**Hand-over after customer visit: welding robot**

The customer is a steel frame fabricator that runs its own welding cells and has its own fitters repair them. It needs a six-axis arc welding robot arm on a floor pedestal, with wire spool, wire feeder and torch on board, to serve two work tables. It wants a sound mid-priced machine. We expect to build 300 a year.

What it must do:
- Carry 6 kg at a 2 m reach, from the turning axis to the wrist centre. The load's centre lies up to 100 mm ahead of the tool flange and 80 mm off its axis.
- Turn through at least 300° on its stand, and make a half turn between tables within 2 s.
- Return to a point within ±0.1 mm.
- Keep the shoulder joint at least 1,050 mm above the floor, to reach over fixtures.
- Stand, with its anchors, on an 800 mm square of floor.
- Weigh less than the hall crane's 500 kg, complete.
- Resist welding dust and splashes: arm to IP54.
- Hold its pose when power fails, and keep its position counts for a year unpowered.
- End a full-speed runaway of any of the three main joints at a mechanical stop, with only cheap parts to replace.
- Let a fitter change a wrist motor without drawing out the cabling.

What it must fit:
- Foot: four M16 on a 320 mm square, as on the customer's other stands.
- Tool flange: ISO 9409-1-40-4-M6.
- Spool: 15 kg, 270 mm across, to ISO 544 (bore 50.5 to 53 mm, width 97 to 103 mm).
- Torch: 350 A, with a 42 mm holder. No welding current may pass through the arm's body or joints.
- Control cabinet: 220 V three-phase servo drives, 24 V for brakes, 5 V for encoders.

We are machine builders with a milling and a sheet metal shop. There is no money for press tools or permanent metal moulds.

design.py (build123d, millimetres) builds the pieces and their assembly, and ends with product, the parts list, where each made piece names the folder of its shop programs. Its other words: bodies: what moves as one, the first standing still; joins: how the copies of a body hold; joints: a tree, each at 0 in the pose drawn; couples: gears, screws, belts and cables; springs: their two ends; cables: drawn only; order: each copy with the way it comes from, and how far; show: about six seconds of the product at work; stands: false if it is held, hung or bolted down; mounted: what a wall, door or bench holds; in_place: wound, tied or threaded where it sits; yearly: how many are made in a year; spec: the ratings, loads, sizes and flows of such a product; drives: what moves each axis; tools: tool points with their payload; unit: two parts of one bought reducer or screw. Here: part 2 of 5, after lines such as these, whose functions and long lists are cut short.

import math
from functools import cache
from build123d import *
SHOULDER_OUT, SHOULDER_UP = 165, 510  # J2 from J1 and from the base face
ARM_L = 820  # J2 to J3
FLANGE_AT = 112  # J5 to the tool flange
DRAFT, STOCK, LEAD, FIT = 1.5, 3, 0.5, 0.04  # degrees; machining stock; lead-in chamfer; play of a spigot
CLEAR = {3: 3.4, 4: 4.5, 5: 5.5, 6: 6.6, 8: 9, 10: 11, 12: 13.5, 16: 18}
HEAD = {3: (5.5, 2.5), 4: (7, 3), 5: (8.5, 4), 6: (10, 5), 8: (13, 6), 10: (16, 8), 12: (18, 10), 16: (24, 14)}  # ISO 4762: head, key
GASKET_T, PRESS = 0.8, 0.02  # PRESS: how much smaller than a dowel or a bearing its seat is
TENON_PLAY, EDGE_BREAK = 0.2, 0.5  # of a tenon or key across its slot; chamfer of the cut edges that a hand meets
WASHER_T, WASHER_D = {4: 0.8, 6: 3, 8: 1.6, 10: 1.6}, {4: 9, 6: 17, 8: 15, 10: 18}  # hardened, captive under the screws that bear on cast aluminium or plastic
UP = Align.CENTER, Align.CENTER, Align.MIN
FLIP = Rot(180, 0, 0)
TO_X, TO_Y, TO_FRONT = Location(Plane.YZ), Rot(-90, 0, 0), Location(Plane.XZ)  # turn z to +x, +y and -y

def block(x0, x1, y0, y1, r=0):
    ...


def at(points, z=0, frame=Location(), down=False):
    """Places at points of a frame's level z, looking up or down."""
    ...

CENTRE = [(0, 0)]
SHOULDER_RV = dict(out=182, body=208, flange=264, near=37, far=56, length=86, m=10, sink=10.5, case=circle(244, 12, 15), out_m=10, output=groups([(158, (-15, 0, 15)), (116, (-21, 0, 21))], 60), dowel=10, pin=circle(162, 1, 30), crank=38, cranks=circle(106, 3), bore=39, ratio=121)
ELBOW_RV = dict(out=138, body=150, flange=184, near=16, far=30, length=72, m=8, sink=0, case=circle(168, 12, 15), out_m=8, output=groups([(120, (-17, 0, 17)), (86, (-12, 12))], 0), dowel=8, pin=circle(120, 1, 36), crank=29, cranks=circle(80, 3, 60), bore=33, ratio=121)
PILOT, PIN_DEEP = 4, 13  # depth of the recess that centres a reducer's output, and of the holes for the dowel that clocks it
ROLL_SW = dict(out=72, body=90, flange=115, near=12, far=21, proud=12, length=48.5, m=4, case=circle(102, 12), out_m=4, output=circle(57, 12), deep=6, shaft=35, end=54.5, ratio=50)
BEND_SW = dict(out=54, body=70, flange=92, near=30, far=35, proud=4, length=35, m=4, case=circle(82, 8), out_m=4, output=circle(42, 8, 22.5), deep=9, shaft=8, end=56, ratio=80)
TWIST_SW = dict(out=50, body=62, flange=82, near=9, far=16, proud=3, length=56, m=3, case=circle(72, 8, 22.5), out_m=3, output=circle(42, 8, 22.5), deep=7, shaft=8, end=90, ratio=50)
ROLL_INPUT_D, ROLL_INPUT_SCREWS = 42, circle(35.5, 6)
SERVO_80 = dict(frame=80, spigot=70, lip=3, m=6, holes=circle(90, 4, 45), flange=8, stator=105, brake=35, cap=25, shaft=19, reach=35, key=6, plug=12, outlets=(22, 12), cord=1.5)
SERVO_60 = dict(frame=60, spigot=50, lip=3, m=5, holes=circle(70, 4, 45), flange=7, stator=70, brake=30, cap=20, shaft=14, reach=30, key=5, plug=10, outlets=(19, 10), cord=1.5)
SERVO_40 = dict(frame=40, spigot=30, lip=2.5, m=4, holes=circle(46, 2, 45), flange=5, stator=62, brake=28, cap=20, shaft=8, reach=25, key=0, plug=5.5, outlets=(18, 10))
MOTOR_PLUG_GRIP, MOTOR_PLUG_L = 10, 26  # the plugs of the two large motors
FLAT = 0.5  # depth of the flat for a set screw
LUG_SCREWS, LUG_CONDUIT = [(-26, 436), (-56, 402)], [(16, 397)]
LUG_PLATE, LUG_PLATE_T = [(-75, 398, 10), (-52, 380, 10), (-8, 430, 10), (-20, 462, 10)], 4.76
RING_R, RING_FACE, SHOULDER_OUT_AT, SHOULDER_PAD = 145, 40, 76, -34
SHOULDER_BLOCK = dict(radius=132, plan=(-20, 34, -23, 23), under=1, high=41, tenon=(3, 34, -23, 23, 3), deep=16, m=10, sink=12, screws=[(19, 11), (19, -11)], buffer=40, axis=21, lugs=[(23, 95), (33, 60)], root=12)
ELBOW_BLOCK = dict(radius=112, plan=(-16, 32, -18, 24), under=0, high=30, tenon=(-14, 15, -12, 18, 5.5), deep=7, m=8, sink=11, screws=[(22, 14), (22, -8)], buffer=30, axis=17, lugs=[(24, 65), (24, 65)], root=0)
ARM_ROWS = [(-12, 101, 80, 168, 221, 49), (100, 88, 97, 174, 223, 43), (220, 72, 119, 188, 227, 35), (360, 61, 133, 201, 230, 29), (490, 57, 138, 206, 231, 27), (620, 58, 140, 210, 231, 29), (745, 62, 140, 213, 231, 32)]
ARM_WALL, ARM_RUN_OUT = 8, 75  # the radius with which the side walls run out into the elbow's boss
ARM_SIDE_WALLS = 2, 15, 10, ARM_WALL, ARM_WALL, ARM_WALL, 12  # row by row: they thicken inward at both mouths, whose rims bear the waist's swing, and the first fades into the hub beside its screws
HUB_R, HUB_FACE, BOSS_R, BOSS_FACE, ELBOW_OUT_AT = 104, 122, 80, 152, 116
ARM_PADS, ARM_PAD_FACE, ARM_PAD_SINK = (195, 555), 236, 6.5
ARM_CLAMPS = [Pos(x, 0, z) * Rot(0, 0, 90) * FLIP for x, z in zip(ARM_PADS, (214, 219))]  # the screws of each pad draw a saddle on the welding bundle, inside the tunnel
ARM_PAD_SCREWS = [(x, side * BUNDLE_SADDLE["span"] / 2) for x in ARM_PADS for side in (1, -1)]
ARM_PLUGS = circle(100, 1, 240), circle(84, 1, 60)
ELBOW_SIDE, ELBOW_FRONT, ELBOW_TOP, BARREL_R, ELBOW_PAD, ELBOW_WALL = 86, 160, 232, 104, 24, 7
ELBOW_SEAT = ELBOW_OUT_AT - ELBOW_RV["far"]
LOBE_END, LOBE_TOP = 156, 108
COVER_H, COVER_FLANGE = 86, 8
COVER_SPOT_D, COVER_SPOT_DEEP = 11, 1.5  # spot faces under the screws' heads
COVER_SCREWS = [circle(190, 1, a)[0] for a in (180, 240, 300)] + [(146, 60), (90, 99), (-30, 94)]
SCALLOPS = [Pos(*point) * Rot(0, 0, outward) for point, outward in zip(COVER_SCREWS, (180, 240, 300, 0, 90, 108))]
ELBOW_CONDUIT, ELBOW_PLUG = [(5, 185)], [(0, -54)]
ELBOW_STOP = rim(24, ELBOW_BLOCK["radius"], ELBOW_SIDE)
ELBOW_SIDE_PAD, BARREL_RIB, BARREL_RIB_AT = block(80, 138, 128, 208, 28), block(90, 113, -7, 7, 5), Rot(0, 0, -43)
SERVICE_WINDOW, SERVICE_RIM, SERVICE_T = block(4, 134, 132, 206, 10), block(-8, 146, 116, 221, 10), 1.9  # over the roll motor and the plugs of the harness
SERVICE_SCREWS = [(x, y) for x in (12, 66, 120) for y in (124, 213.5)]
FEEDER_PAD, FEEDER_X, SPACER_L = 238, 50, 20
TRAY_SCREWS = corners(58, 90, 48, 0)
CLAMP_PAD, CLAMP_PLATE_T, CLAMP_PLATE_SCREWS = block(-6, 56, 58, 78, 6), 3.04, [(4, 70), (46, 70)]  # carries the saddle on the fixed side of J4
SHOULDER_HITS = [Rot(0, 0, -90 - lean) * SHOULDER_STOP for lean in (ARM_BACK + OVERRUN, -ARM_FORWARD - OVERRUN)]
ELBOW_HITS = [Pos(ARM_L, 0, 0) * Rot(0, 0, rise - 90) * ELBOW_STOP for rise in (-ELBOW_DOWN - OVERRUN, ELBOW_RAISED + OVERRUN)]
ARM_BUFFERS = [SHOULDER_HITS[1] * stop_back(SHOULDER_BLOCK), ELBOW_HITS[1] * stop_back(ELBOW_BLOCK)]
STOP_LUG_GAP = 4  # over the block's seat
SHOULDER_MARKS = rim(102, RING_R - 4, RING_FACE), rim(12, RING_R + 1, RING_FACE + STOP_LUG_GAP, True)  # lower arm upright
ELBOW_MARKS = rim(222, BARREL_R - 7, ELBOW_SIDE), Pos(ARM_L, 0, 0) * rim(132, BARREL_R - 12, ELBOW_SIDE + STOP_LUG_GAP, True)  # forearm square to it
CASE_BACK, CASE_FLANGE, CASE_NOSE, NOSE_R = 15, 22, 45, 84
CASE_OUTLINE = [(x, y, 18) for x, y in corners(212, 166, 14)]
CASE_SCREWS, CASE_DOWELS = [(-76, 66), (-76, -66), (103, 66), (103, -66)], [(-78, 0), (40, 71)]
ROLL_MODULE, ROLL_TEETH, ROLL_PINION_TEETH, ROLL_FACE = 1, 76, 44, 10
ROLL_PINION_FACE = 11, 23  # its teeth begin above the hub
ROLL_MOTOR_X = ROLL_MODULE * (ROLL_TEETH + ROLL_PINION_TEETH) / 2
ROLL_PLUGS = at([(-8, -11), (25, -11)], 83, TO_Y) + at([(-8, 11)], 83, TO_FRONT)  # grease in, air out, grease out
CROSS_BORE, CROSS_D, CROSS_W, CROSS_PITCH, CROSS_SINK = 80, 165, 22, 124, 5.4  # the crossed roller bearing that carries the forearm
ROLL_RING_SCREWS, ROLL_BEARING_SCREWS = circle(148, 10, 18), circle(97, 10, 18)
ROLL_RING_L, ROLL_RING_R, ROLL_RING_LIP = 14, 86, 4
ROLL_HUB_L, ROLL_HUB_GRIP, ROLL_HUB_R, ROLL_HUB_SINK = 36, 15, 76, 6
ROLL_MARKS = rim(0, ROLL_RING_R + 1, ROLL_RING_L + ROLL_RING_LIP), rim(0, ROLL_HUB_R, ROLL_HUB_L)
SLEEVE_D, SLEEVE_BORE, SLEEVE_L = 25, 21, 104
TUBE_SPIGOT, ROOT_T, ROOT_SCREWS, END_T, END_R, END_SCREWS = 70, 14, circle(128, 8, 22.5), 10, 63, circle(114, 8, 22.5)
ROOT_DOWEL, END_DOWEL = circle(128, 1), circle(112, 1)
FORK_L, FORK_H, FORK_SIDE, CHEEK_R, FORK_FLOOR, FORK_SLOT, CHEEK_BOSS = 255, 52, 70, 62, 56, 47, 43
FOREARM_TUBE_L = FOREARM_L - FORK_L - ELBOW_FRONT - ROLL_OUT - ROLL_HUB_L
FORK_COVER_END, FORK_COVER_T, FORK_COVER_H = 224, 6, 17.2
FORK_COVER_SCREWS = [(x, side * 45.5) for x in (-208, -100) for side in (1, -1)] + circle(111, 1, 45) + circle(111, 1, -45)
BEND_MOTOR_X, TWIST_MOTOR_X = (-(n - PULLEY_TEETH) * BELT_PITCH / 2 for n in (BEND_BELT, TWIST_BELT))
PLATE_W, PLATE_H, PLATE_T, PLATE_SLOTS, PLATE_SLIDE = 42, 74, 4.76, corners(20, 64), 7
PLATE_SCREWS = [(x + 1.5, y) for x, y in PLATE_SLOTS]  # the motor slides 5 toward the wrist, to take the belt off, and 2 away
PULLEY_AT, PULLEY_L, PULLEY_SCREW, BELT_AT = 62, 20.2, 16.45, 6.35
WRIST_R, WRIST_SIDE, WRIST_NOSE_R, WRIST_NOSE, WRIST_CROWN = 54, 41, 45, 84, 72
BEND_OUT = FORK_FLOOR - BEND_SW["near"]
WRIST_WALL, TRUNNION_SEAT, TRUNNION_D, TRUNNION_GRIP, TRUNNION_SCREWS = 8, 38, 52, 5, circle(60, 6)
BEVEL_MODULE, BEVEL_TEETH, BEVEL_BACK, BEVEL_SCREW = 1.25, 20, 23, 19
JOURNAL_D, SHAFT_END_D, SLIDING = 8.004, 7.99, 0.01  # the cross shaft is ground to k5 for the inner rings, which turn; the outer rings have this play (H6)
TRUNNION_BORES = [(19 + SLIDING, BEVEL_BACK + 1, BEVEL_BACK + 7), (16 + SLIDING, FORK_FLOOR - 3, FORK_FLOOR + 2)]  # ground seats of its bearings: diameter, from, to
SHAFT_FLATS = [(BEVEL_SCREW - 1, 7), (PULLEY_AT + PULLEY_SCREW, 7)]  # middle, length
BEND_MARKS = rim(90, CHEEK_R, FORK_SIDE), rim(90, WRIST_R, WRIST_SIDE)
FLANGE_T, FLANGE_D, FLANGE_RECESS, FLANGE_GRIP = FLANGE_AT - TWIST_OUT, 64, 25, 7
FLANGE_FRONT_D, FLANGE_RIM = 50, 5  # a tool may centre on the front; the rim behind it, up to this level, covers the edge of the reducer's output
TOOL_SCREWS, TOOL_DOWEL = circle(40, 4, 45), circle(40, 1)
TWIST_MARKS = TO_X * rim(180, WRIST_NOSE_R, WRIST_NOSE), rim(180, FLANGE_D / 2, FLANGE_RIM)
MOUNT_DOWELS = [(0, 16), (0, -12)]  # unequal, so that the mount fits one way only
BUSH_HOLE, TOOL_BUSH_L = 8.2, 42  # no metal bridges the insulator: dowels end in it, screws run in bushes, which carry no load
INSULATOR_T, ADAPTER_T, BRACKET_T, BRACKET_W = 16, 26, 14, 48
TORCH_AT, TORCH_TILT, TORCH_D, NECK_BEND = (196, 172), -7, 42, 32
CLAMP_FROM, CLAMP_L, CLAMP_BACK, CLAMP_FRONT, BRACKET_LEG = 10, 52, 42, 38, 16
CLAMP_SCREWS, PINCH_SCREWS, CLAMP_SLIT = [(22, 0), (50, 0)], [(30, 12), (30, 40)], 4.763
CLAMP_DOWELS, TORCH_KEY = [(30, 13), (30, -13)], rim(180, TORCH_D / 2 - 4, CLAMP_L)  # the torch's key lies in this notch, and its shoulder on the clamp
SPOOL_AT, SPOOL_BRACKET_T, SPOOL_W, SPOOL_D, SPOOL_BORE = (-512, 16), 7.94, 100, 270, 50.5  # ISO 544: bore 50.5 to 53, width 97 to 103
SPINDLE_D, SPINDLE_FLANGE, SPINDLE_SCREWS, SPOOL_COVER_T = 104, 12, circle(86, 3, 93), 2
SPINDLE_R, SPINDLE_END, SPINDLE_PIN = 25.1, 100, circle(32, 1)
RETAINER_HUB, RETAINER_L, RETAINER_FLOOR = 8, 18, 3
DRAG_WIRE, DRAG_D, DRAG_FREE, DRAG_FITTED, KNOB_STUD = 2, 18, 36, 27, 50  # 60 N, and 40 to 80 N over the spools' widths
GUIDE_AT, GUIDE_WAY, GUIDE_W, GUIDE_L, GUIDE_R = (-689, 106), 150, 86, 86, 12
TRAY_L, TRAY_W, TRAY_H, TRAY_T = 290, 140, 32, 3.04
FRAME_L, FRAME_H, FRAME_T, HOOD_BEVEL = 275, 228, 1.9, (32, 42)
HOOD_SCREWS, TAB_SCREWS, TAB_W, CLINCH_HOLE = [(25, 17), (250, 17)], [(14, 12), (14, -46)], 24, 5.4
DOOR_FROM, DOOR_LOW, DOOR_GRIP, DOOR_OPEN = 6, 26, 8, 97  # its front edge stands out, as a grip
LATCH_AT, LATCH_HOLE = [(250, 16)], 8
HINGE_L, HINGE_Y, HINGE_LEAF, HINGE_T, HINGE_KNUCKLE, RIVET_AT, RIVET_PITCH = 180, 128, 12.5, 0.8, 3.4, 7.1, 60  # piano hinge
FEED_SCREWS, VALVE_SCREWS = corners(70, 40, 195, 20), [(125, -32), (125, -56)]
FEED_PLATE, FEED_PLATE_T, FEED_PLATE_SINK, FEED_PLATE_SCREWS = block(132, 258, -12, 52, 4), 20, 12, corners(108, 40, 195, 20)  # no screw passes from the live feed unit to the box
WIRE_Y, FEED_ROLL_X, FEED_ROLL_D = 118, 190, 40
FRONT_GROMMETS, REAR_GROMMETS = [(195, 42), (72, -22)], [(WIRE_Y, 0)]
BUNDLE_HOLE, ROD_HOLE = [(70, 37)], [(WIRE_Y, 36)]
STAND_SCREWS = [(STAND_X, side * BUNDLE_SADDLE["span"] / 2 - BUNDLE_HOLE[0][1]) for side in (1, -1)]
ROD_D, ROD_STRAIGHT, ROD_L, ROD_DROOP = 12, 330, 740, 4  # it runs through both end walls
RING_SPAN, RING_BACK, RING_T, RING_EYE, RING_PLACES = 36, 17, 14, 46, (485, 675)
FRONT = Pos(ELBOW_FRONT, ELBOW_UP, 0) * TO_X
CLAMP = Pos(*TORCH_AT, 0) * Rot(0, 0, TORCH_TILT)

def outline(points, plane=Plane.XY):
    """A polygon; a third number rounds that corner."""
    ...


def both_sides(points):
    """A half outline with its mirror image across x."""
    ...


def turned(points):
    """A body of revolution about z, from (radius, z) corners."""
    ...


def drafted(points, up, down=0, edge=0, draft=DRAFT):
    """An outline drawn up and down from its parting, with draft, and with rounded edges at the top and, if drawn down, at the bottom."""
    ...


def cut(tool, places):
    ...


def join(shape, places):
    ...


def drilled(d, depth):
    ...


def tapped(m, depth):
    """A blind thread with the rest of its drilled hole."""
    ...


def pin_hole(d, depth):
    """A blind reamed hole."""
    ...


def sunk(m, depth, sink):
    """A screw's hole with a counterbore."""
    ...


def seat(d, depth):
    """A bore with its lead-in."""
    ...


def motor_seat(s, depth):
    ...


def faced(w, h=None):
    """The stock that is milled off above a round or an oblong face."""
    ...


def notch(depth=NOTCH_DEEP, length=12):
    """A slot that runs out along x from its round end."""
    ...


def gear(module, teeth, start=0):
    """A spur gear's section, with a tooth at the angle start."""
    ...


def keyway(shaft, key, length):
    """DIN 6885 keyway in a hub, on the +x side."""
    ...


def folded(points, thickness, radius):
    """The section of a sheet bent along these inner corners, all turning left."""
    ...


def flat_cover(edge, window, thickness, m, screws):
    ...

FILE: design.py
# Lower arm

def arm_section(x, half, inner, flank_top, outer, crown, r):
    lean = math.tan(math.radians(2))
    side = [(inner, 0), (inner + half * lean, half, r), (flank_top, half, r), (outer - crown * lean, crown, r), (outer, 0)]
    return outline([(p[1], p[0], *p[2:]) for p in both_sides(side)], Plane.YZ.offset(x))


def lens(x0, x1, half, z0, z1, r=4):
    """A pad or lug between two levels, drafted from the arm's parting at y = 0."""
    return TO_FRONT * drafted(block(x0, x1, z0, z1, r), half, half, 1.5 * (half < 40))


def arm_hub(radius, z0, z1):
    return turned([(0, z0 - 9), (radius, z0), (radius, z1 - 12, 4), (radius - 5, z1, 4), (0, z1 + 3)])


def stop_lug(stop, hub, under, top, side):
    """It stands on one side of that stop block, with its face square to the buffer, and leans on the hub between two levels; it reaches beyond the block's radius, and span is the angle to its back."""
    radius, root, (reach, span) = stop["radius"], stop["root"], stop["lugs"][side > 0]
    inner, outer, face = radius + stop["plan"][0], radius + reach, side * stop["buffer"] + stop["plan"][2 + (side > 0)]
    section = [(inner, STOP_LUG_GAP), (outer, STOP_LUG_GAP, 3), (outer, stop["high"] + 5, 8), (hub - 5, top), (hub - 5, under), (inner, under, root)]
    heel = inner - root if root else 0
    with BuildPart() as lug:
        revolve(Rot(0, 0, min(side, 0) * span) * outline(section, Plane.XZ), Axis.Z, span)
        extrude(outline([(heel, -side), (2 * outer, -side), (2 * outer, face), (heel, face, root)]), top + 1, mode=Mode.SUBTRACT)
    return Pos(-radius, 0, 0) * lug.part


@cache
def arm_form():
    """The outside of the casting, with its stock. It is parted at y = 0."""
    with BuildPart() as arm:
        loft([arm_section(*row, 12) for row in ARM_ROWS])
        extrude(arm_section(*ARM_ROWS[-1], 12), ARM_L - BOSS_R / 2 - ARM_ROWS[-1][0], dir=(1, 0, 0))  # carries the run-out into the boss
        add(arm_hub(HUB_R, SHOULDER_OUT_AT - PILOT - 2, HUB_FACE + 3))
        join(arm_hub(BOSS_R, ELBOW_OUT_AT - PILOT - 2, BOSS_FACE + 3), at([(ARM_L, 0)]))
        loft([arm_section(x, half, inner, 148, 156, half - 14, 5) for x, half, inner in ((600, 30, 139), (690, 46, 124), (755, 58, 117), (815, 72, 116))])  # neck
        for x in ARM_PADS:
            add(lens(x - 15, x + 15, 30, 222, ARM_PAD_FACE + STOCK))
        for hits, sizes in ((SHOULDER_HITS, (SHOULDER_BLOCK, HUB_R, 33, 80)), (ELBOW_HITS, (ELBOW_BLOCK, BOSS_R, 29, 58))):
            for place, side in zip(hits, (-1, 1)):
                join(stop_lug(*sizes, side), [place])
    return arm.part


@cache
def arm_room():
    """The cable tunnel and its two mouths, which one core forms."""
    rows = [(x, half - side, max(inner + ARM_WALL, HUB_FACE + 1) if x < 700 else BOSS_FACE + 1, top - 4, outer - ARM_WALL, crown - 4)
            for (x, half, inner, top, outer, crown), side in zip(ARM_ROWS, ARM_SIDE_WALLS)]
    with BuildPart() as room:
        loft([arm_section(*row, 7) for row in [(-20, *rows[0][1:]), *rows[1:-1], (755, *rows[-1][1:])]])
        extrude(outline([(-120, HUB_FACE), (-22, HUB_FACE, 60), (62, 170, 60), (110, 245), (-120, 245)], Plane.XZ), 115, both=True)
        extrude(outline([(684, 245), (722, BOSS_FACE, ARM_RUN_OUT), (915, BOSS_FACE), (915, 245)], Plane.XZ), 90, both=True)
        for x, _, z in (clamp.position for clamp in ARM_CLAMPS):  # seats of the saddles
            extrude(outline(block(x - 14, x + 14, z, ARM_PAD_FACE, 4), Plane.XZ), 45, both=True, mode=Mode.SUBTRACT)
    return room.part


def make_lower_arm():
    with BuildPart() as arm:
        add(arm_form())
        add(arm_room(), mode=Mode.SUBTRACT)
        for x, radius, face, out, unit, plug in ((0, HUB_R, HUB_FACE, SHOULDER_OUT_AT, SHOULDER_RV, ARM_PLUGS[0]), (ARM_L, BOSS_R, BOSS_FACE, ELBOW_OUT_AT, ELBOW_RV, ARM_PLUGS[1])):
            hub, m = Pos(x, 0, 0), unit["out_m"]
            cut(faced(2 * radius + 1), at(CENTRE, out - PILOT, hub, True) + at(CENTRE, out - PILOT - STOCK, hub, True))
            cut(seat(unit["out"], PILOT), at(CENTRE, out - PILOT, hub, True))
            cut(drilled(CLEAR[m], 60), at(unit["output"], face, hub))
            cut(drilled(WASHER_D[m] + 0.5, m + 13), at(unit["output"], face + 10, hub))
            cut(pin_hole(unit["dowel"] - PRESS, PIN_DEEP), at(unit["pin"], out, hub, True))
            cut(faced(18), at(plug, face - 4, hub))
            cut(drilled(10, 12), at(plug, face - 4, hub))  # grease plug, M10 x 1
            cut(drilled(9, 60), at(plug, face - 4, hub))
        for x in ARM_PADS:
            cut(faced(40, 70), at([(x, 0)], ARM_PAD_FACE))
        cut(sunk(6, 24, ARM_PAD_SINK), at(ARM_PAD_SCREWS, ARM_PAD_FACE))
        cut(tapped(8, 13), ARM_BUFFERS)
        cut(notch(length=24), SHOULDER_MARKS[1:])
        cut(notch(length=50), ELBOW_MARKS[1:])
    return arm.part


# Elbow

def lobed(inset):
    """The outline of the barrel with its lobe toward the roll joint."""
    r, right, top = BARREL_R - inset, LOBE_END - inset, LOBE_TOP - inset
    return [(-r, -r, r - 1), (r, -r, r - 8), (r, 16 + inset * 0.6, 16 + inset), (right, 36 + inset * 0.7, 28 - inset), (right, top, 46 - inset), (-r, top, r - 1)]


@cache
def elbow_form():
    """The outside of the casting, with its stock. It is parted at z = 0."""
    side, front = ELBOW_SIDE + STOCK, ELBOW_FRONT + STOCK + 2
    with BuildPart() as elbow:
        add(drafted([(-62, 20), (70, -72), (front + 20, 26), (front + 20, ELBOW_TOP), (-22, ELBOW_TOP, 42), (-52, 120, 80)], ELBOW_SIDE - 3, ELBOW_SIDE - 3, 12))
        extrude(outline([(front - 2.4, -100), (front, 0), (front - 2.4, 100), (front + 40, 100), (front + 40, -100)], Plane.XZ), 300, both=True, mode=Mode.SUBTRACT)
        add(turned([(0, 0), (BARREL_R + 1, 0), (BARREL_R - 2, side - 20, 30), (95, side), (0, side)]))
        add(drafted(lobed(-2), 0, side))
        join(turned([(0, 0), (30, 0), (28, 6 + STOCK), (0, 6 + STOCK)]), at(ELBOW_CONDUIT, ELBOW_SIDE - 6))
        join(drafted(ELBOW_SIDE_PAD, 6 + STOCK), at(CENTRE, ELBOW_SIDE - 6))
        join(drafted(BARREL_RIB, side - 16, side), [BARREL_RIB_AT])
        join(drafted(block(-20, 35, -21, 27, 6), 6 + STOCK), [ELBOW_STOP * Pos(0, 0, -6)])
        join(drafted(block(-10, 148, 100, 223, 12), 0, side - 70), at(CENTRE, -70))  # seat of the service cover
        for x in sorted({x for x, _ in TRAY_SCREWS}):  # ribs that carry the feeder
            add(drafted(block(FEEDER_X + x - 13, FEEDER_X + x + 13, ELBOW_TOP - 8, FEEDER_PAD + STOCK + 1, 3), 60, 60))
    return elbow.part


@cache
def elbow_rooms():
    """What the cores form: the room for two motors and the harness, and the reducer's."""
    wall, inner = ELBOW_WALL, ELBOW_SIDE - 3 - ELBOW_WALL
    with BuildPart() as room:
        add(drafted([(-50, 24), (70, -60), (138, -3), (138, ELBOW_TOP - wall - 1), (-16, ELBOW_TOP - wall - 1, 36), (-44, 120, 74)], inner, inner, 6))
        add(turned([(0, -100), (86, -100), (86, -72), (BARREL_R - wall - 2, -62), (BARREL_R - wall, 0), (BARREL_R - wall - 1, 30), (0, 30)]))
        for window in (lobed(17), SERVICE_WINDOW):
            extrude(outline(window, Plane.XY.offset(-40)), -60)
        extrude(outline(block(-57, 108, -56, 56, 22), Plane(FRONT).offset(-30)), 50)
        add(turned([(0, ELBOW_PAD - STOCK), (62, ELBOW_PAD - STOCK), (66, 29), (98, 29), (98, 90), (0, 90)]), mode=Mode.SUBTRACT)
        cut(drafted(block(-24, 35, -21, 26, 6), 0, 23), [ELBOW_STOP])
        cut(drafted(CLAMP_PAD, 0, 9 + STOCK), at(CENTRE, ELBOW_PAD + 9))
    with BuildPart() as reducer:
        r, floor, motor = ELBOW_RV["body"] / 2 - STOCK, ELBOW_OUT_AT - ELBOW_RV["length"] - 2 + STOCK, SERVO_80["spigot"] / 2 - STOCK
        add(turned([(0, 100), (r, 100), (r, floor), (motor, floor), (motor, ELBOW_PAD - STOCK), (0, ELBOW_PAD - STOCK)]))
    return room.part, reducer.part


def stop_pocket():
    x0, x1, y0, y1, _ = ELBOW_BLOCK["tenon"]
    return block(x0 - 0.2, x1 + 0.2, y0 - TENON_PLAY / 2, y1 + TENON_PLAY / 2, 5.2)


def make_elbow_housing():
    with BuildPart() as elbow:
        add(elbow_form())
        add(elbow_rooms(), mode=Mode.SUBTRACT)
        # toward the lower arm
        cut(faced(420, 520), at(CENTRE, ELBOW_SEAT))
        cut(seat(ELBOW_RV["body"], ELBOW_RV["length"] - ELBOW_RV["far"] + 2), at(CENTRE, ELBOW_SEAT))
        cut(tapped(8, 18), at(ELBOW_RV["case"], ELBOW_SEAT))
        extrude(ELBOW_STOP * outline(stop_pocket()), -ELBOW_BLOCK["deep"] - 0.5, mode=Mode.SUBTRACT)
        cut(tapped(8, 13), at(ELBOW_BLOCK["screws"], 0, ELBOW_STOP))
        cut(drilled(32, 14), at(ELBOW_CONDUIT, ELBOW_SIDE))
        cut(notch(), ELBOW_MARKS[:1])
        # under the cover
        cut(faced(420, 520), at(CENTRE, -ELBOW_SIDE, down=True))
        cut(tapped(5, 9), at(COVER_SCREWS, -ELBOW_SIDE, down=True))
        cut(drilled(4, 12), at(SERVICE_SCREWS, -ELBOW_SIDE, down=True))
        cut(faced(136), at(CENTRE, ELBOW_PAD, down=True))
        cut(faced(70, 28), at([(25, 68)], ELBOW_PAD, down=True))
        cut(tapped(5, 9), at(CLAMP_PLATE_SCREWS, ELBOW_PAD, down=True))
        cut(motor_seat(SERVO_80, 24), at(CENTRE, ELBOW_PAD, down=True))
        cut(tapped(6, 12), at(SERVO_80["holes"], ELBOW_PAD, down=True))
        cut(drilled(10, 22), at(ELBOW_PLUG, ELBOW_PAD, down=True))
        # front and top
        cut(faced(300, 220), [FRONT])
        cut(tapped(10, 30), at(CASE_SCREWS, 0, FRONT))
        cut(pin_hole(8 - PRESS, 13), at(CASE_DOWELS, 0, FRONT))
        top = Pos(FEEDER_X, FEEDER_PAD, 0) * TO_Y
        cut(faced(300, 200), [top])
        cut(drilled(8, 18), at(TRAY_SCREWS, 0, top))
    return elbow.part


def cover_body(inset, low, high):
    with BuildPart() as body:
        extrude(outline(lobed(inset), Plane.XY.offset(high)), low - high, taper=4)
        fillet(body.faces().sort_by(Axis.Z)[0].edges(), 15 - inset)
    return body.part


def scallop(r, top):
    with BuildPart() as bay:
        extrude(outline(both_sides([(-r, r * 0.75, r * 0.85), (30, r + 13)]), Plane.XY.offset(top)), -COVER_H - 6, taper=-DRAFT)
    return bay.part


@cache
def elbow_cover_form():
    """It hangs below its flange, with a scallop for each screw."""
    with BuildPart() as cover:
        add(cover_body(0, -COVER_H, 0))
        add(drafted(lobed(0), STOCK))
        join(drafted(BARREL_RIB, 0, COVER_H - 22, draft=3.5), [BARREL_RIB_AT * Pos(-2, 0, 0)])
        cut(scallop(7, -COVER_FLANGE - COVER_SPOT_DEEP), SCALLOPS)
    return cover.part


@cache
def elbow_cover_room():
    with BuildPart() as room:
        add(cover_body(5, 5 - COVER_H, STOCK + 1))
        cut(scallop(12, STOCK + 2), SCALLOPS)
    return room.part


def make_elbow_cover():
    with BuildPart() as cover:
        add(elbow_cover_form())
        add(elbow_cover_room(), mode=Mode.SUBTRACT)
        cut(faced(400, 400), at(CENTRE))
        cut(drilled(CLEAR[5], COVER_FLANGE), at(COVER_SCREWS))
        cut(faced(COVER_SPOT_D), at(COVER_SCREWS, -COVER_FLANGE, down=True))
    return cover.part


def make_elbow_gasket():
    return flat_cover(lobed(0.5), lobed(16), GASKET_T, 5, COVER_SCREWS)


def make_service_cover():
    return flat_cover(SERVICE_RIM, None, SERVICE_T, 4, SERVICE_SCREWS)


def make_service_gasket():
    return flat_cover(SERVICE_RIM, SERVICE_WINDOW, GASKET_T, 4, SERVICE_SCREWS)


# Roll joint and forearm

def case_boss():
    """Outline of the roll case's rear boss, round the gear and the motor."""
    return block(-52, 102, -50, 50, 40)


def make_roll_case():
    with BuildPart() as case:
        extrude(outline(CASE_OUTLINE), CASE_FLANGE)
        extrude(outline(case_boss()), -CASE_BACK)
        Cylinder(NOSE_R - 2, CASE_NOSE, align=UP)
        cut(seat(ROLL_SW["body"], CASE_NOSE + 1), at(CENTRE, CASE_NOSE))
        cut(tapped(4, 9), at(ROLL_SW["case"], CASE_NOSE))
        cut(tapped(5, 16), at(ROLL_RING_SCREWS, CASE_NOSE))
        cut(drilled(CLEAR[10], CASE_FLANGE), at(CASE_SCREWS, CASE_FLANGE))
        cut(seat(40, 7), at(CENTRE, -CASE_BACK, down=True))  # lip seal
        cut(drilled(SLEEVE_D + 3, CASE_BACK), at(CENTRE, -CASE_BACK, down=True))
        motor = Pos(ROLL_MOTOR_X, 0, -CASE_BACK) * FLIP
        cut(motor_seat(SERVO_60, SERVO_60["reach"] + 2), [motor])
        cut(tapped(5, 9), at(SERVO_60["holes"], 0, motor))
        cut(pin_hole(8, 13), at(CASE_DOWELS, down=True))
        cut(drilled(10, 12), ROLL_PLUGS)  # M10 x 1
        cut(drilled(9, 52), ROLL_PLUGS)
    return case.part


def make_roll_gear():
    with BuildPart() as wheel:
        extrude(gear(ROLL_MODULE, ROLL_TEETH), ROLL_FACE)
        Cylinder(25, ROLL_FACE + 2.5, align=UP)
        cut(seat(ROLL_INPUT_D, 2.5), at(CENTRE, ROLL_FACE + 2.5))
        cut(drilled(43, 3.5), at(CENTRE, down=True))
        cut(drilled(29, ROLL_FACE), at(CENTRE, ROLL_FACE))
        cut(drilled(CLEAR[3], ROLL_FACE), at(ROLL_INPUT_SCREWS, ROLL_FACE))
    return wheel.part


def make_roll_pinion():
    hub, length = ROLL_PINION_FACE
    with BuildPart() as pinion:
        extrude(Pos(0, 0, hub) * gear(ROLL_MODULE, ROLL_PINION_TEETH, 180 / ROLL_PINION_TEETH), length - hub)
        Cylinder(15, hub, align=UP)
        cut(seat(SERVO_60["shaft"], length), at(CENTRE, down=True))
        add(keyway(SERVO_60["shaft"], SERVO_60["key"], length), mode=Mode.SUBTRACT)
        cut(drilled(4, 10), [Pos(16, 0, hub / 2) * TO_X])
    return pinion.part

def make_roll_ring():
    """It centres the bearing's outer ring on the reducer's flange."""
    flange, bearing, r, seat_at, top = (ROLL_SW["flange"] + FIT) / 2, (CROSS_D + FIT) / 2, ROLL_RING_R, ROLL_RING_L, ROLL_RING_L + ROLL_RING_LIP
    with BuildPart() as ring:
        add(turned([(flange + LEAD, 0), (r - 1.5, 0), (r, 1.5), (r, top - LEAD), (r - LEAD, top), (bearing + LEAD, top), (bearing, top - LEAD), (bearing, seat_at),
                    (CROSS_PITCH / 2 + 5, seat_at), (CROSS_PITCH / 2 + 5, seat_at - 1), (flange, seat_at - 1), (flange, LEAD)]))
        cut(drilled(CLEAR[5], seat_at), at(ROLL_RING_SCREWS, seat_at))
        cut(notch(), ROLL_MARKS[:1])
    return ring.part


def make_roll_hub():
    """It sits in the bearing's inner ring and centres the reducer's cup, which carries torque only."""
    top, spigot, bearing, cup, shoulder = ROLL_HUB_L, TUBE_SPIGOT / 2, (CROSS_BORE - FIT / 2) / 2, ROLL_SW["out"] / 2, CROSS_PITCH / 2 - 5
    with BuildPart() as hub:
        add(turned([(19, 0), (cup, 0), (cup, LEAD - 3), (cup + LEAD, -3), (bearing - LEAD, -3), (bearing, LEAD - 3), (bearing, ROLL_HUB_GRIP), (shoulder, ROLL_HUB_GRIP), (shoulder, 21), (ROLL_HUB_R - 1, 21), (ROLL_HUB_R, 22), (ROLL_HUB_R, top - 1), (ROLL_HUB_R - 1, top),
                    (spigot + LEAD, top), (spigot, top - LEAD), (spigot, ROLL_HUB_GRIP), (SLEEVE_D / 2 + LEAD, ROLL_HUB_GRIP), (SLEEVE_D / 2, ROLL_HUB_GRIP - LEAD), (SLEEVE_D / 2, 2.5), (19, 2.5)]))
        cut(drilled(CLEAR[4], ROLL_HUB_GRIP), at(ROLL_SW["output"], ROLL_HUB_GRIP))
        cut(sunk(5, top - ROLL_HUB_GRIP, ROLL_HUB_SINK), at(ROLL_BEARING_SCREWS, top))
        cut(drilled(6, 15), at(ROOT_SCREWS, top))
        cut(drilled(6 - PRESS, 15), at(ROOT_DOWEL, top))
        cut(notch(15), ROLL_MARKS[1:])
    return hub.part


def make_cable_sleeve():
    r, bore = SLEEVE_D / 2, SLEEVE_BORE / 2
    with BuildPart() as sleeve:
        add(turned([(bore + LEAD, -SLEEVE_L), (r - 0.7, -SLEEVE_L), (r - 0.02, 2 - SLEEVE_L), (r - 0.02, -14), (r + 0.03, -13), (r + 0.03, 0), (15, 0), (15, 3), (bore + 1, 3), (bore, 2), (bore, LEAD - SLEEVE_L)]))
    return sleeve.part


@cache
def forearm_form():
    """The outside of the casting, with its stock. It is parted along its axis."""
    end = FOREARM_TUBE_L
    return turned([(0, -11), (ROLL_HUB_R + STOCK, -3), (ROLL_HUB_R + STOCK, ROOT_T + 2), (55, ROOT_T + 4, 3), (51, 60, 200), (47, 0.6 * end, 2000), (45, end - END_T - 4, 2), (END_R + STOCK, end - END_T - 2), (END_R + STOCK, end + 3), (0, end + 11)])


@cache
def forearm_room():
    end = FOREARM_TUBE_L
    return turned([(0, -12), (30, -12), (30, 6), (46, 22, 10), (45.5, 60), (42, 0.6 * end), (40, end - 18, 10), (30, end - 4), (30, end + 12), (0, end + 12)])


# Each end: place, the flange's radius and thickness, how far in its back is faced, thread, screws, dowel
TUBE_ENDS = [(FLIP, ROLL_HUB_R, ROOT_T, 58, 6, ROOT_SCREWS, ROOT_DOWEL), (Pos(0, 0, FOREARM_TUBE_L), END_R, END_T, 46.5, 5, END_SCREWS, END_DOWEL)]


def make_forearm_tube():
    spigot = (TUBE_SPIGOT - FIT) / 2
    with BuildPart() as tube:
        add(forearm_form())
        add(forearm_room(), mode=Mode.SUBTRACT)
        for place, radius, thickness, neck, m, screws, dowel in TUBE_ENDS:
            cut(turned([(0, 4), (spigot - LEAD, 4), (spigot, 4 - LEAD), (spigot, 0), (radius - EDGE_BREAK, 0), (radius, -EDGE_BREAK), (radius, EDGE_BREAK - thickness), (radius - EDGE_BREAK, -thickness),
                        (neck, -thickness), (neck, -thickness - 6), (90, -thickness - 6), (90, 12), (0, 12)]), [place])
            cut(drilled(CLEAR[m], thickness), at(screws, 0, place))
            cut(drilled(m, thickness), at(dowel, 0, place))
    return tube.part


# Fork

FORK_BACK = Pos(-FORK_L, 0, 0) * TO_X * FLIP


def cheek(back, half, radius, corner, blend=25):
    """A side view of the fork: a bar that swells to a round end about J5."""
    with BuildSketch() as sketch:
        add(outline([(-back, -half, corner), (0, -half), (0, half), (-back, half, corner)]))
        Circle(radius)
        fillet([v for v in sketch.vertices() if abs(abs(v.Y) - half) < 1e-3 and -radius < v.X < 0], blend)
    return sketch.face()


@cache
def fork_form():
    """The outside of the casting, with its stock. It is parted at y = 0."""
    side = FORK_SIDE + STOCK + 1
    with BuildPart() as fork:
        extrude(cheek(FORK_L, FORK_H, CHEEK_R, 8), side, both=True)
        add(TO_FRONT * drafted(both_sides([(80, side), (-FORK_COVER_END - 6, side, 8), (8 - FORK_L, 36)]), 70, 70), mode=Mode.INTERSECT)
        join(turned([(0, STOCK + 2), (END_R, STOCK), (END_R, -14, 6), (FORK_H - 4, -44), (0, -44)]), [FORK_BACK])
    return fork.part


@cache
def fork_room():
    """The motors' room with its windows, and the slot for the wrist."""
    with BuildPart() as room:
        extrude(outline(block(-228, -112, -44, 44, 12)), FORK_FLOOR - 8, both=True)
        extrude(outline(block(-211, -112, -26, 26, 4)), 80, both=True)
        join(drilled(60, 50), at(CENTRE, 12, FORK_BACK))
    with BuildPart() as slot:
        extrude(outline(block(-104, 75, -FORK_SLOT, FORK_SLOT, 10), Plane.XZ), 70, both=True)
        for side in (Location(), FLIP):
            cut(turned([(0, CHEEK_BOSS), (46, CHEEK_BOSS), (50, FORK_SLOT + 1), (0, FORK_SLOT + 1)]), [side])
        Cylinder(BEND_SW["body"] / 2 - STOCK, 160)
    return room.part, slot.part


def fork_pocket():
    return cheek(215, 39, 49, 6, 10)


def make_fork():
    with BuildPart() as fork:
        add(fork_form())
        add(fork_room(), mode=Mode.SUBTRACT)
        for side, motor_x in ((Location(), BEND_MOTOR_X), (FLIP, TWIST_MOTOR_X)):
            cut(faced(600, 140), at(CENTRE, FORK_SIDE, side))
            extrude(side * Pos(0, 0, FORK_FLOOR) * fork_pocket(), FORK_SIDE - FORK_FLOOR, mode=Mode.SUBTRACT)
            cut(seat(BEND_SW["body"], 16), at(CENTRE, FORK_FLOOR, side))
            cut(tapped(4, 8.5), at(BEND_SW["case"], FORK_FLOOR, side))
            cut(tapped(4, 8), at(FORK_COVER_SCREWS, FORK_SIDE, side))
            cut(drilled(4, 10), at(PLATE_SCREWS, FORK_FLOOR, side * Pos(motor_x, 0, 0)))
        cut(notch(FORK_SIDE - FORK_SLOT), BEND_MARKS[:1])
        cut(faced(2 * END_R + 8), [FORK_BACK])
        cut(seat(TUBE_SPIGOT, 5), [FORK_BACK])
        cut(tapped(5, 11.5), at(END_SCREWS, 0, FORK_BACK))
        cut(pin_hole(5 - PRESS, 9), at(END_DOWEL, 0, FORK_BACK))
    return fork.part


def cover_bulge(inset, low, high):
    """The raised way of the belt."""
    with BuildPart() as bulge:
        loft([Pos(0, 0, z) * cheek(213 - inset - step, 27 - inset - step, 45 - inset - step, 18 - inset - step, 14 + inset + step) for z, step in ((low, 0), (high - 4, 2), (high, 6))], ruled=True)
    return bulge.part


@cache
def fork_cover_form():
    with BuildPart() as cover:
        loft([Pos(0, 0, z) * cheek(FORK_COVER_END - step, FORK_H - step, CHEEK_R - step, 14 - step, 25 + step) for z, step in ((-2, 0), (FORK_COVER_T - 1, 0.3), (FORK_COVER_T, 1.3))], ruled=True)
        add(cover_bulge(0, FORK_COVER_T - 1, FORK_COVER_H))
    return cover.part


@cache
def fork_cover_room():
    return cover_bulge(4, -2, FORK_COVER_H - 4)


def make_fork_cover():
    with BuildPart() as cover:
        add(fork_cover_form())
        add(fork_cover_room(), mode=Mode.SUBTRACT)
        cut(faced(600, 140), at(CENTRE, down=True))
        cut(sunk(4, FORK_COVER_T, 2.5), at(FORK_COVER_SCREWS, FORK_COVER_T))
    return cover.part


def make_fork_gasket():
    with BuildPart() as gasket:
        with BuildSketch():
            add(cheek(FORK_COVER_END, FORK_H, CHEEK_R, 14))
            add(fork_pocket(), mode=Mode.SUBTRACT)
        extrude(amount=GASKET_T)
        cut(drilled(CLEAR[4], GASKET_T), at(FORK_COVER_SCREWS, GASKET_T))
    return gasket.part


def make_motor_plate():
    with BuildPart() as plate:
        with BuildSketch():
            RectangleRounded(PLATE_W, PLATE_H + 2, 4)
            Circle(SERVO_40["spigot"] / 2 + 0.1, mode=Mode.SUBTRACT)
            with Locations(*PLATE_SLOTS):
                SlotCenterToCenter(PLATE_SLIDE, 4.8, mode=Mode.SUBTRACT)  # the belt is tensioned in these
        extrude(amount=PLATE_T)
        cut(drilled(4, PLATE_T), at(SERVO_40["holes"], PLATE_T))
    return plate.part


# Wrist

@cache
def wrist_form():
    """The outside of the casting, with its stock. It is parted at y = 0."""
    side, nose = WRIST_SIDE + 1.5, WRIST_NOSE + STOCK
    with BuildPart() as wrist:
        add(turned([(0, -side - 6), (WRIST_R, -side), (WRIST_R, side), (0, side + 6)]))
        join(turned([(0, 0), (40, 0), (40, 48), (WRIST_NOSE_R, 57, 6), (WRIST_NOSE_R, nose - 1), (0, nose + 3)]), [TO_X])
        join(turned([(0, 0), (32, 0), (30, WRIST_CROWN - 8, 6), (18, WRIST_CROWN + STOCK - 1, 2), (0, WRIST_CROWN + STOCK)]), [TO_X * FLIP])
    return wrist.part


@cache
def wrist_room():
    with BuildPart() as room:
        inner, r = BEND_OUT - WRIST_WALL - 2, TRUNNION_D / 2 - STOCK
        add(turned([(0, -55), (r, -55), (r, inner), (10, inner), (10, BEND_OUT + 2), (24, BEND_OUT + 2), (34, BEND_OUT + 6), (34, 55), (0, 55)]))
        join(turned([(0, 0), (15, 0), (15, 45), (28, 45), (28, 100), (0, 100)]), [TO_X])
        join(turned([(0, 0), (15, 0), (17, 58), (0, 58)]), [TO_X * FLIP])
    return room.part


def make_wrist_body():
    with BuildPart() as wrist:
        add(wrist_form())
        add(wrist_room(), mode=Mode.SUBTRACT)
        for side in (Location(), FLIP):
            cut(faced(2 * WRIST_R + 2), at(CENTRE, WRIST_SIDE, side))
        cut(drilled(BEND_SW["body"] + 4, WRIST_SIDE - BEND_OUT - 2), at(CENTRE, WRIST_SIDE))
        cut(seat(BEND_SW["out"], 2), at(CENTRE, BEND_OUT + 2))
        cut(drilled(CLEAR[4], WRIST_WALL), at(BEND_SW["output"], BEND_OUT))
        cut(drilled(70, WRIST_SIDE - TRUNNION_SEAT), at(CENTRE, -WRIST_SIDE, down=True))
        cut(seat(TRUNNION_D, TRUNNION_SEAT + BEND_OUT - WRIST_WALL), at(CENTRE, -TRUNNION_SEAT, down=True))
        cut(tapped(3, 8), at(TRUNNION_SCREWS, -TRUNNION_SEAT, down=True))
        cut(faced(100), at(CENTRE, WRIST_NOSE, TO_X))
        cut(seat(TWIST_SW["body"], TWIST_SW["length"] - TWIST_SW["far"] + 1), at(CENTRE, WRIST_NOSE, TO_X))
        cut(tapped(3, 10), at(TWIST_SW["case"], WRIST_NOSE, TO_X))
        cut(faced(60), at(CENTRE, -WRIST_CROWN, TO_X, True))
        cut(drilled(20, 16), at(CENTRE, -WRIST_CROWN, TO_X, True))  # grease plug, M20 x 1.5
        cut(notch(), [BEND_MARKS[1], TWIST_MARKS[0]])
    return wrist.part


def make_trunnion():
    """It carries the cross shaft inside and the wrist's second bearing outside; z from the wrist centre."""
    spigot, low, top = (TRUNNION_D - FIT) / 2, BEVEL_BACK + 1, FORK_FLOOR + 2
    inner, outer = (d / 2 for d, *_ in TRUNNION_BORES)
    with BuildPart() as trunnion:
        add(turned([(inner + LEAD, low), (spigot - LEAD, low), (spigot, low + LEAD), (spigot, TRUNNION_SEAT), (34, TRUNNION_SEAT), (34, TRUNNION_SEAT + 8), (14, TRUNNION_SEAT + 8), (14, FORK_FLOOR - 7), (12.5, FORK_FLOOR - 7),
                    (12.5, top - LEAD), (12.5 - LEAD, top), (outer + LEAD, top), (outer, top - LEAD), (outer, top - 5), (6.75, top - 5), (6.75, low + 6), (inner, low + 6), (inner, low + LEAD)]))
        cut(sunk(3, 8, 8 - TRUNNION_GRIP), at(TRUNNION_SCREWS, TRUNNION_SEAT + 8))
    return trunnion.part


def make_bearing_cap():
    spigot, r, t = (BEND_SW["body"] - FIT) / 2, BEND_SW["flange"] / 2, BEND_SW["far"] - BEND_SW["near"]
    bearing = (37 - PRESS) / 2
    with BuildPart() as cap:
        add(turned([(bearing + LEAD, -8), (spigot - LEAD, -8), (spigot, LEAD - 8), (spigot, 0), (r, 0), (r, t - LEAD), (r - LEAD, t), (16.5, t), (16.5, 0), (bearing, 0), (bearing, LEAD - 8)]))
        cut(drilled(CLEAR[4], t), at(BEND_SW["case"], t))
    return cap.part


def make_cross_shaft():
    """z from the wrist centre; a flat for the bevel gear's set screw and one for the pulley's."""
    low, top, r, end = 11, PULLEY_AT + PULLEY_L, JOURNAL_D / 2, SHAFT_END_D / 2
    with BuildPart() as shaft:
        add(turned([(0, low), (4 - LEAD, low), (4, low + LEAD), (4, BEVEL_BACK), (5.25, BEVEL_BACK), (5.25, BEVEL_BACK + 1), (r, BEVEL_BACK + 1), (r, FORK_FLOOR + 2), (end, FORK_FLOOR + 3), (end, top - LEAD), (end - LEAD, top), (0, top)]))
        for z, length in SHAFT_FLATS:
            with Locations((4, 0, z)):
                Box(2 * FLAT, 8, length, mode=Mode.SUBTRACT)
    return shaft.part


def make_shaft_spacer():
    with BuildPart() as spacer:
        add(turned(block(4.05, 5.25, 0, PULLEY_AT - FORK_FLOOR - 2)))
    return spacer.part


def make_tool_flange():
    """ISO 9409-1-40-4-M6, with a front of 50 h8, a recess of 25 H7 and a dowel hole of 6 H7."""
    r, front, pilot, recess = FLANGE_D / 2, FLANGE_FRONT_D / 2, TWIST_SW["out"] / 2, FLANGE_RECESS / 2
    with BuildPart() as flange:
        add(turned([(6, 0), (pilot, 0), (pilot, -1.5), (r, -1.5), (r, FLANGE_RIM - LEAD), (r - LEAD, FLANGE_RIM), (front, FLANGE_RIM), (front, FLANGE_T - LEAD), (front - LEAD, FLANGE_T), (recess + LEAD, FLANGE_T), (recess, FLANGE_T - LEAD), (recess, FLANGE_T - 6), (6, FLANGE_T - 6)]))
        cut(sunk(3, FLANGE_T, FLANGE_T - FLANGE_GRIP), at(TWIST_SW["output"], FLANGE_T))
        cut(drilled(6, FLANGE_T), at(TOOL_SCREWS + TOOL_DOWEL, FLANGE_T))
        cut(notch(), TWIST_MARKS[1:])
    return flange.part


def make_insulator():
    r, spigot = FLANGE_D / 2 + 1, (FLANGE_RECESS - FIT) / 2
    with BuildPart() as disc:
        add(turned([(0, -4), (spigot - LEAD, -4), (spigot, LEAD - 4), (spigot, 0), (r, 0), (r, INSULATOR_T - LEAD), (r - LEAD, INSULATOR_T), (0, INSULATOR_T)]))
        cut(drilled(CLEAR[6], INSULATOR_T), at(TOOL_SCREWS, INSULATOR_T))
        cut(pin_hole(6, 8.5), at(TOOL_DOWEL, down=True))
        cut(pin_hole(6, 7), at(MOUNT_DOWELS, INSULATOR_T))
    return disc.part


def make_torch_adapter():
    with BuildPart() as adapter:
        add(turned([(0, 0), (26 - LEAD, 0), (26, LEAD), (26, ADAPTER_T - LEAD), (26 - LEAD, ADAPTER_T), (0, ADAPTER_T)]))
        cut(drilled(BUSH_HOLE, ADAPTER_T), at(TOOL_SCREWS, ADAPTER_T))
        cut(drilled(6 - PRESS, ADAPTER_T), at(MOUNT_DOWELS, ADAPTER_T))
    return adapter.part


BRACKET_AT = FLANGE_AT + INSULATOR_T + ADAPTER_T
CLAMP_SEAT = CLAMP * Pos(0, -CLAMP_BACK - BRACKET_LEG, 0) * TO_FRONT


def make_torch_bracket():
    """In the wrist's frame: a foot under the adapter, and a leg that leans with the torch."""
    slope = math.tan(math.radians(TORCH_TILT))
    leg = lambda x, back: (x, TORCH_AT[1] - back / math.cos(math.radians(TORCH_TILT)) + slope * (x - TORCH_AT[0]))
    end = [tuple((CLAMP * Pos(CLAMP_FROM + CLAMP_L, -back, 0)).position)[:2] for back in (CLAMP_BACK, CLAMP_BACK + BRACKET_LEG)]
    with BuildPart() as bracket:
        extrude(outline([(BRACKET_AT, -24, 2), (*leg(BRACKET_AT, CLAMP_BACK), 24), (*end[0], 2), (*end[1], 2), (*leg(BRACKET_AT + BRACKET_T, CLAMP_BACK + BRACKET_LEG), 12), (BRACKET_AT + BRACKET_T, -24, 2)]), BRACKET_W / 2, both=True)
        cut(drilled(BUSH_HOLE, BRACKET_T), at(TOOL_SCREWS, BRACKET_AT + BRACKET_T, TO_X))
        cut(drilled(6, BRACKET_T), at(MOUNT_DOWELS, BRACKET_AT + BRACKET_T, TO_X))
        cut(drilled(CLEAR[6], BRACKET_LEG), at(CLAMP_SCREWS, 0, CLAMP_SEAT))
        cut(drilled(6, BRACKET_LEG), at(CLAMP_DOWELS, 0, CLAMP_SEAT))
    return bracket.part


CLAMP_OUTLINE = both_sides([(-CLAMP_BACK, 24, 2), (-18, 29, 10), (8, 29, 10), (21, 13, 10), (CLAMP_FRONT, 13, 2)])
CLAMP_THREADS, CLAMP_PINS = ([Pos(-CLAMP_BACK, y, x - CLAMP_FROM) * TO_X * FLIP for x, y in points] for points in (CLAMP_SCREWS, CLAMP_DOWELS))


def make_torch_clamp():
    """z along the torch; two screws draw the slit shut."""
    with BuildPart() as clamp:
        extrude(outline(CLAMP_OUTLINE), CLAMP_L)
        cut(seat(TORCH_D, CLAMP_L), at(CENTRE, CLAMP_L))
        with Locations((CLAMP_FRONT / 2 + 5, 0, 0)):
            Box(CLAMP_FRONT, CLAMP_SLIT, CLAMP_L, align=UP, mode=Mode.SUBTRACT)
        cut(drilled(CLEAR[5], 12), at(PINCH_SCREWS, 13, TO_FRONT))
        cut(drilled(5, 12), at(PINCH_SCREWS, -1, TO_FRONT))
        cut(tapped(6, 11), CLAMP_THREADS)
        cut(pin_hole(6 - PRESS, 11), CLAMP_PINS)
        cut(notch(length=6), [TORCH_KEY])
    return clamp.part


# Spool

GUIDE = Pos(*GUIDE_AT, 0) * Rot(0, 0, GUIDE_WAY)
GUIDE_HOLE = GUIDE * Pos(GUIDE_R + SPOOL_BRACKET_T, 16, -50) * TO_X
LUG_FROM_RING = [(x - SHOULDER_OUT, z - SHOULDER_UP) for x, z in LUG_SCREWS]


def spool_bracket_outline():
    tip = [tuple((GUIDE * Pos(0, side * GUIDE_W / 2, 0)).position)[:2] for side in (-1, 1)]
    return [tip[1], (-610, 13, 150), (-499, -51, 150), (-370, -84, 150), (-222, -128, 8), (-172, -68, 8), (-259, 18, 8), (-467, 72, 60), (-571, 108, 60), tip[0]]


def make_spool_bracket():
    """From J2, with its tip bent over for the wire conduit."""
    t = SPOOL_BRACKET_T
    with BuildPart() as bracket:
        extrude(outline(spool_bracket_outline()), t)
        extrude(GUIDE * outline(folded([(GUIDE_R, -GUIDE_L), (GUIDE_R, 0), (-1, 0)], t, GUIDE_R), Plane.XZ), GUIDE_W / 2 - 3, both=True)
        cut(drilled(CLEAR[10], t), at(LUG_FROM_RING, t))
        cut(drilled(CLEAR[8], t), at(SPINDLE_SCREWS, t, Pos(*SPOOL_AT, 0)))
        cut(drilled(12, t), [GUIDE_HOLE])
    return bracket.part


def make_bracket_plate():
    """It clamps the spool bracket's root on the turret's lug."""
    return flat_cover(LUG_PLATE, None, LUG_PLATE_T, 10, LUG_SCREWS)


def make_spool_spindle():
    """For spools to ISO 544, with a long lead-in."""
    r, end = SPINDLE_R, SPINDLE_END
    with BuildPart() as spindle:
        add(turned([(0, 0), (SPINDLE_D / 2, 0), (SPINDLE_D / 2, SPINDLE_FLANGE), (r, SPINDLE_FLANGE), (r, end - 10), (r - 3.5, end), (0, end)]))
        cut(drilled(8, SPINDLE_FLANGE), at(SPINDLE_SCREWS, SPINDLE_FLANGE))
        cut(tapped(10, 30), at(CENTRE, end))
        cut(pin_hole(6 - PRESS, 11), at(SPINDLE_PIN, end))
    return spindle.part


def make_spool_retainer():
    """It slides on the spindle's pin, and a spring presses its felt ring on the spool, as a drag."""
    hub, disc, well = SPINDLE_R - 0.1, RETAINER_HUB + 2, DRAG_D / 2 + 1
    with BuildPart() as retainer:
        add(turned([(5.5, 0), (hub - 1.5, 0), (hub, 1.5), (hub, disc), (40, disc), (40, RETAINER_L - 1), (39, RETAINER_L), (well, RETAINER_L), (well, RETAINER_FLOOR), (5.5, RETAINER_FLOOR)]))
        cut(drilled(6.2, RETAINER_L), at(SPINDLE_PIN, RETAINER_L))
    return retainer.part


def make_drag_spring():
    return turned(block(DRAG_D / 2 - DRAG_WIRE, DRAG_D / 2, 0, DRAG_FITTED))


# Feeder box

FRAME_FRONT, FRAME_REAR = Pos(FRAME_L, 0, 0) * TO_X, Pos(FRAME_T, 0, 0) * TO_X
TRAY_TOP = Pos(0, TRAY_T, 0) * TO_Y
HOOD_TOP = TRAY_T + FRAME_H + 0.5
HINGE = Pos(FRAME_T + HINGE_KNUCKLE / 2, HINGE_Y, (TRAY_W - HINGE_KNUCKLE) / 2) * TO_FRONT  # z along the pin, x along the door
LEAVES = HINGE * Rot(0, 0, -90) * FLIP, HINGE
LEAF_RIVETS = at([(RIVET_AT, k * RIVET_PITCH) for k in (-1, 0, 1)], HINGE_T - HINGE_KNUCKLE / 2, TO_FRONT)
WALL_RIVETS, DOOR_RIVETS = ([leaf * place for place in LEAF_RIVETS] for leaf in LEAVES)


def hood_line(half, low, top):
    """Inner corners of the hood, as (y, z)."""
    return [(low, -half), (top - HOOD_BEVEL[1], -half), (top, HOOD_BEVEL[0] - half), (top, half), (low, half)]


def make_feeder_tray():
    half = TRAY_W / 2 - TRAY_T
    with BuildPart() as tray:
        extrude(outline(folded([(TRAY_H, half), (TRAY_T, half), (TRAY_T, -half), (TRAY_H, -half)], TRAY_T, 3), Plane.YZ), TRAY_L)
        for d, points in ((CLEAR[8], TRAY_SCREWS), (CLEAR[6], FEED_PLATE_SCREWS + STAND_SCREWS), (CLEAR[4], VALVE_SCREWS)):
            cut(drilled(d, TRAY_T), at(points, 0, TRAY_TOP))
        cut(drilled(CLINCH_HOLE, TRAY_T), at(HOOD_SCREWS, -half))
        cut(drilled(LATCH_HOLE, TRAY_T), at(LATCH_AT, TRAY_W / 2))
    return tray.part


def frame_end():
    """An end wall, which is narrower between the tray's flanges."""
    line, foot = hood_line(TRAY_W / 2 - 0.5, TRAY_H + 1, TRAY_T + FRAME_H), TRAY_W / 2 - TRAY_T - 3.5
    return [(0, -foot), (TRAY_H + 1, -foot), line[0], *((*p, 3) for p in line[1:-1]), line[-1], (TRAY_H + 1, foot), (0, foot)]


def make_feeder_frame():
    """Floor and end walls; two tabs on the rear one carry the hood."""
    floor, under = TRAY_T + FRAME_T, HOOD_TOP - FRAME_T
    tab = [(FRAME_T + TAB_W, under), (FRAME_T, under), (FRAME_T, under - 8)]
    with BuildPart() as frame:
        extrude(outline(folded([(FRAME_T, 300), (FRAME_T, floor), (FRAME_L - FRAME_T, floor), (FRAME_L - FRAME_T, 300)], FRAME_T, 2)), TRAY_W, both=True)
        extrude(outline(frame_end(), Plane.YZ), FRAME_L, mode=Mode.INTERSECT)
        for x, across in TAB_SCREWS:
            middle = Plane.XY.offset(-across)
            extrude(outline(block(x - 20, x + 20, under - 8, HOOD_TOP), middle), TAB_W / 2 + 2.5, both=True, mode=Mode.SUBTRACT)  # bend relief
            extrude(outline(folded(tab, FRAME_T, 2), middle), TAB_W / 2, both=True)
        for d, points in ((CLEAR[8], TRAY_SCREWS), (CLEAR[6], FEED_PLATE_SCREWS + STAND_SCREWS), (CLEAR[4], VALVE_SCREWS)):
            cut(drilled(d, FRAME_T), at(points, FRAME_T, TRAY_TOP))
        for d, points, face in ((18, FRONT_GROMMETS + ROD_HOLE, FRAME_FRONT), (34, [(WIRE_Y, 0)], FRAME_FRONT), (12.5, ROD_HOLE, FRAME_REAR), (18, REAR_GROMMETS, FRAME_REAR), (32, BUNDLE_HOLE, FRAME_REAR)):
            cut(drilled(d, FRAME_T), at(points, 0, face))
        cut(drilled(CLINCH_HOLE, FRAME_T), at(TAB_SCREWS, HOOD_TOP, TO_Y))
        cut(drilled(3.2, HINGE_T + FRAME_T), WALL_RIVETS)
    return frame.part


def make_feeder_insulator():
    """The feed unit is at the welding voltage, and stands on this plate."""
    with BuildPart() as plate:
        extrude(outline(FEED_PLATE), FEED_PLATE_T)
        cut(sunk(6, FEED_PLATE_T, FEED_PLATE_SINK), at(FEED_SCREWS, down=True))
        cut(drilled(6, FEED_PLATE_T), at(FEED_PLATE_SCREWS, down=True))
    return plate.part


def make_feeder_hood():
    """The far side, the bevel and the top."""
    line = hood_line(TRAY_W / 2, 8, HOOD_TOP)
    with BuildPart() as hood:
        extrude(outline(folded(line[:3] + [(HOOD_TOP, TRAY_W / 2 + FRAME_T)], FRAME_T, 2), Plane.YZ), FRAME_L)
        cut(drilled(CLEAR[4], FRAME_T), at(HOOD_SCREWS, -TRAY_W / 2) + at(TAB_SCREWS, HOOD_TOP + FRAME_T, TO_Y))
    return hood.part


def make_feeder_door():
    """The near side. It swings on its rear edge and shuts on the tray's flange."""
    with BuildPart() as door:
        extrude(outline(block(DOOR_FROM, FRAME_L + DOOR_GRIP, DOOR_LOW, HOOD_TOP - 1, 3), Plane.XY.offset(TRAY_W / 2)), FRAME_T)
        cut(drilled(3.2, HINGE_T + FRAME_T), DOOR_RIVETS)
    return door.part


ROD = Pos(-9, *ROD_HOLE[0])
ROD_BEND_R = 100
ROD_RUN = ROD * Pos(ROD_STRAIGHT, -ROD_BEND_R, 0) * Rot(0, 0, -ROD_DROOP) * Pos(0, ROD_BEND_R, 0)


def make_cable_rod():
    """Threaded M12 at its root, where it bends least."""
    with BuildPart() as rod:
        with BuildLine() as path:
            root = Line((0, 0), (ROD_STRAIGHT, 0))
            bend = JernArc(root @ 1, root % 1, ROD_BEND_R, -ROD_DROOP)
            PolarLine(bend @ 1, ROD_L - ROD_STRAIGHT, -ROD_DROOP)
        with BuildSketch(Plane.YZ):
            Circle(ROD_D / 2)
        sweep(path=path.line)
    return rod.part


RING_THREAD = Pos(-RING_BACK, 0, RING_T / 2) * TO_X * FLIP


def make_cable_ring():
    """It is set on the rod by a screw, and the torch cable slides through it."""
    with BuildPart() as ring:
        extrude(outline([(-RING_BACK, -12, 11), (RING_SPAN + 31, -43, 29), (RING_SPAN + 31, 43, 29), (-RING_BACK, 12, 11)]), RING_T)
        cut(drilled(RING_EYE, RING_T), at([(RING_SPAN, 0)], RING_T))
        cut(drilled(ROD_D, RING_T), at(CENTRE, RING_T))
        cut(drilled(5, RING_BACK - 3), [RING_THREAD])
    return ring.part


# Bought units

def servo_section(s, relief=True):
    """A servo's square section, with its corners relieved for the screws."""
    half, nip = s["frame"] / 2, s["frame"] / 14
    with BuildSketch() as sketch:
        add(outline(both_sides([(half, half - nip), (half - nip, half), (nip - half, half), (-half, half - nip)])))
        if relief:
            for angle in (45, 135, 225, 315):
                reach = math.hypot(*s["holes"][0]) - HEAD[s["m"]][0] / 2 - 0.8
                add(Rot(0, 0, angle) * outline(block(reach, 2 * half, -half, half)), mode=Mode.SUBTRACT)
    return sketch.face()


def servo_outlets(s):
    """Where the power lead and the encoder lead leave: sockets on the large motors, flying leads on the others."""
    back = s["flange"] + s["stator"]
    return [Pos(0, -s["frame"] / 2 - out, -back - z) * TO_FRONT for out, z in ((s["plug"], s["brake"] / 2), (s["plug"] * 0.6, s["brake"] + s["cap"] * (0.5 if s["key"] else 0.28)))]


def make_motor_plug(d):
    """With its coupling nut."""
    r = d / 2
    return turned([(0, 0), (r, 0), (r, -MOTOR_PLUG_GRIP), (r + 2.5, -MOTOR_PLUG_GRIP), (r + 2.5, 4), (r, 5), (r, MOTOR_PLUG_L - 8), (r - 3, MOTOR_PLUG_L), (0, MOTOR_PLUG_L)])


def plug_nose(half, coding):
    """A has a cut corner and B a groove, so that neither enters the other's socket."""
    groove = 5.2 - half
    return [(-half, -half), (half, -half), *{"A": [(half, half - 2.5), (half - 2.5, half)], "B": [(half, half), (groove, half), (groove, half - 1.5), (-groove, half - 1.5), (-groove, half)]}[coding], (-half, half)]
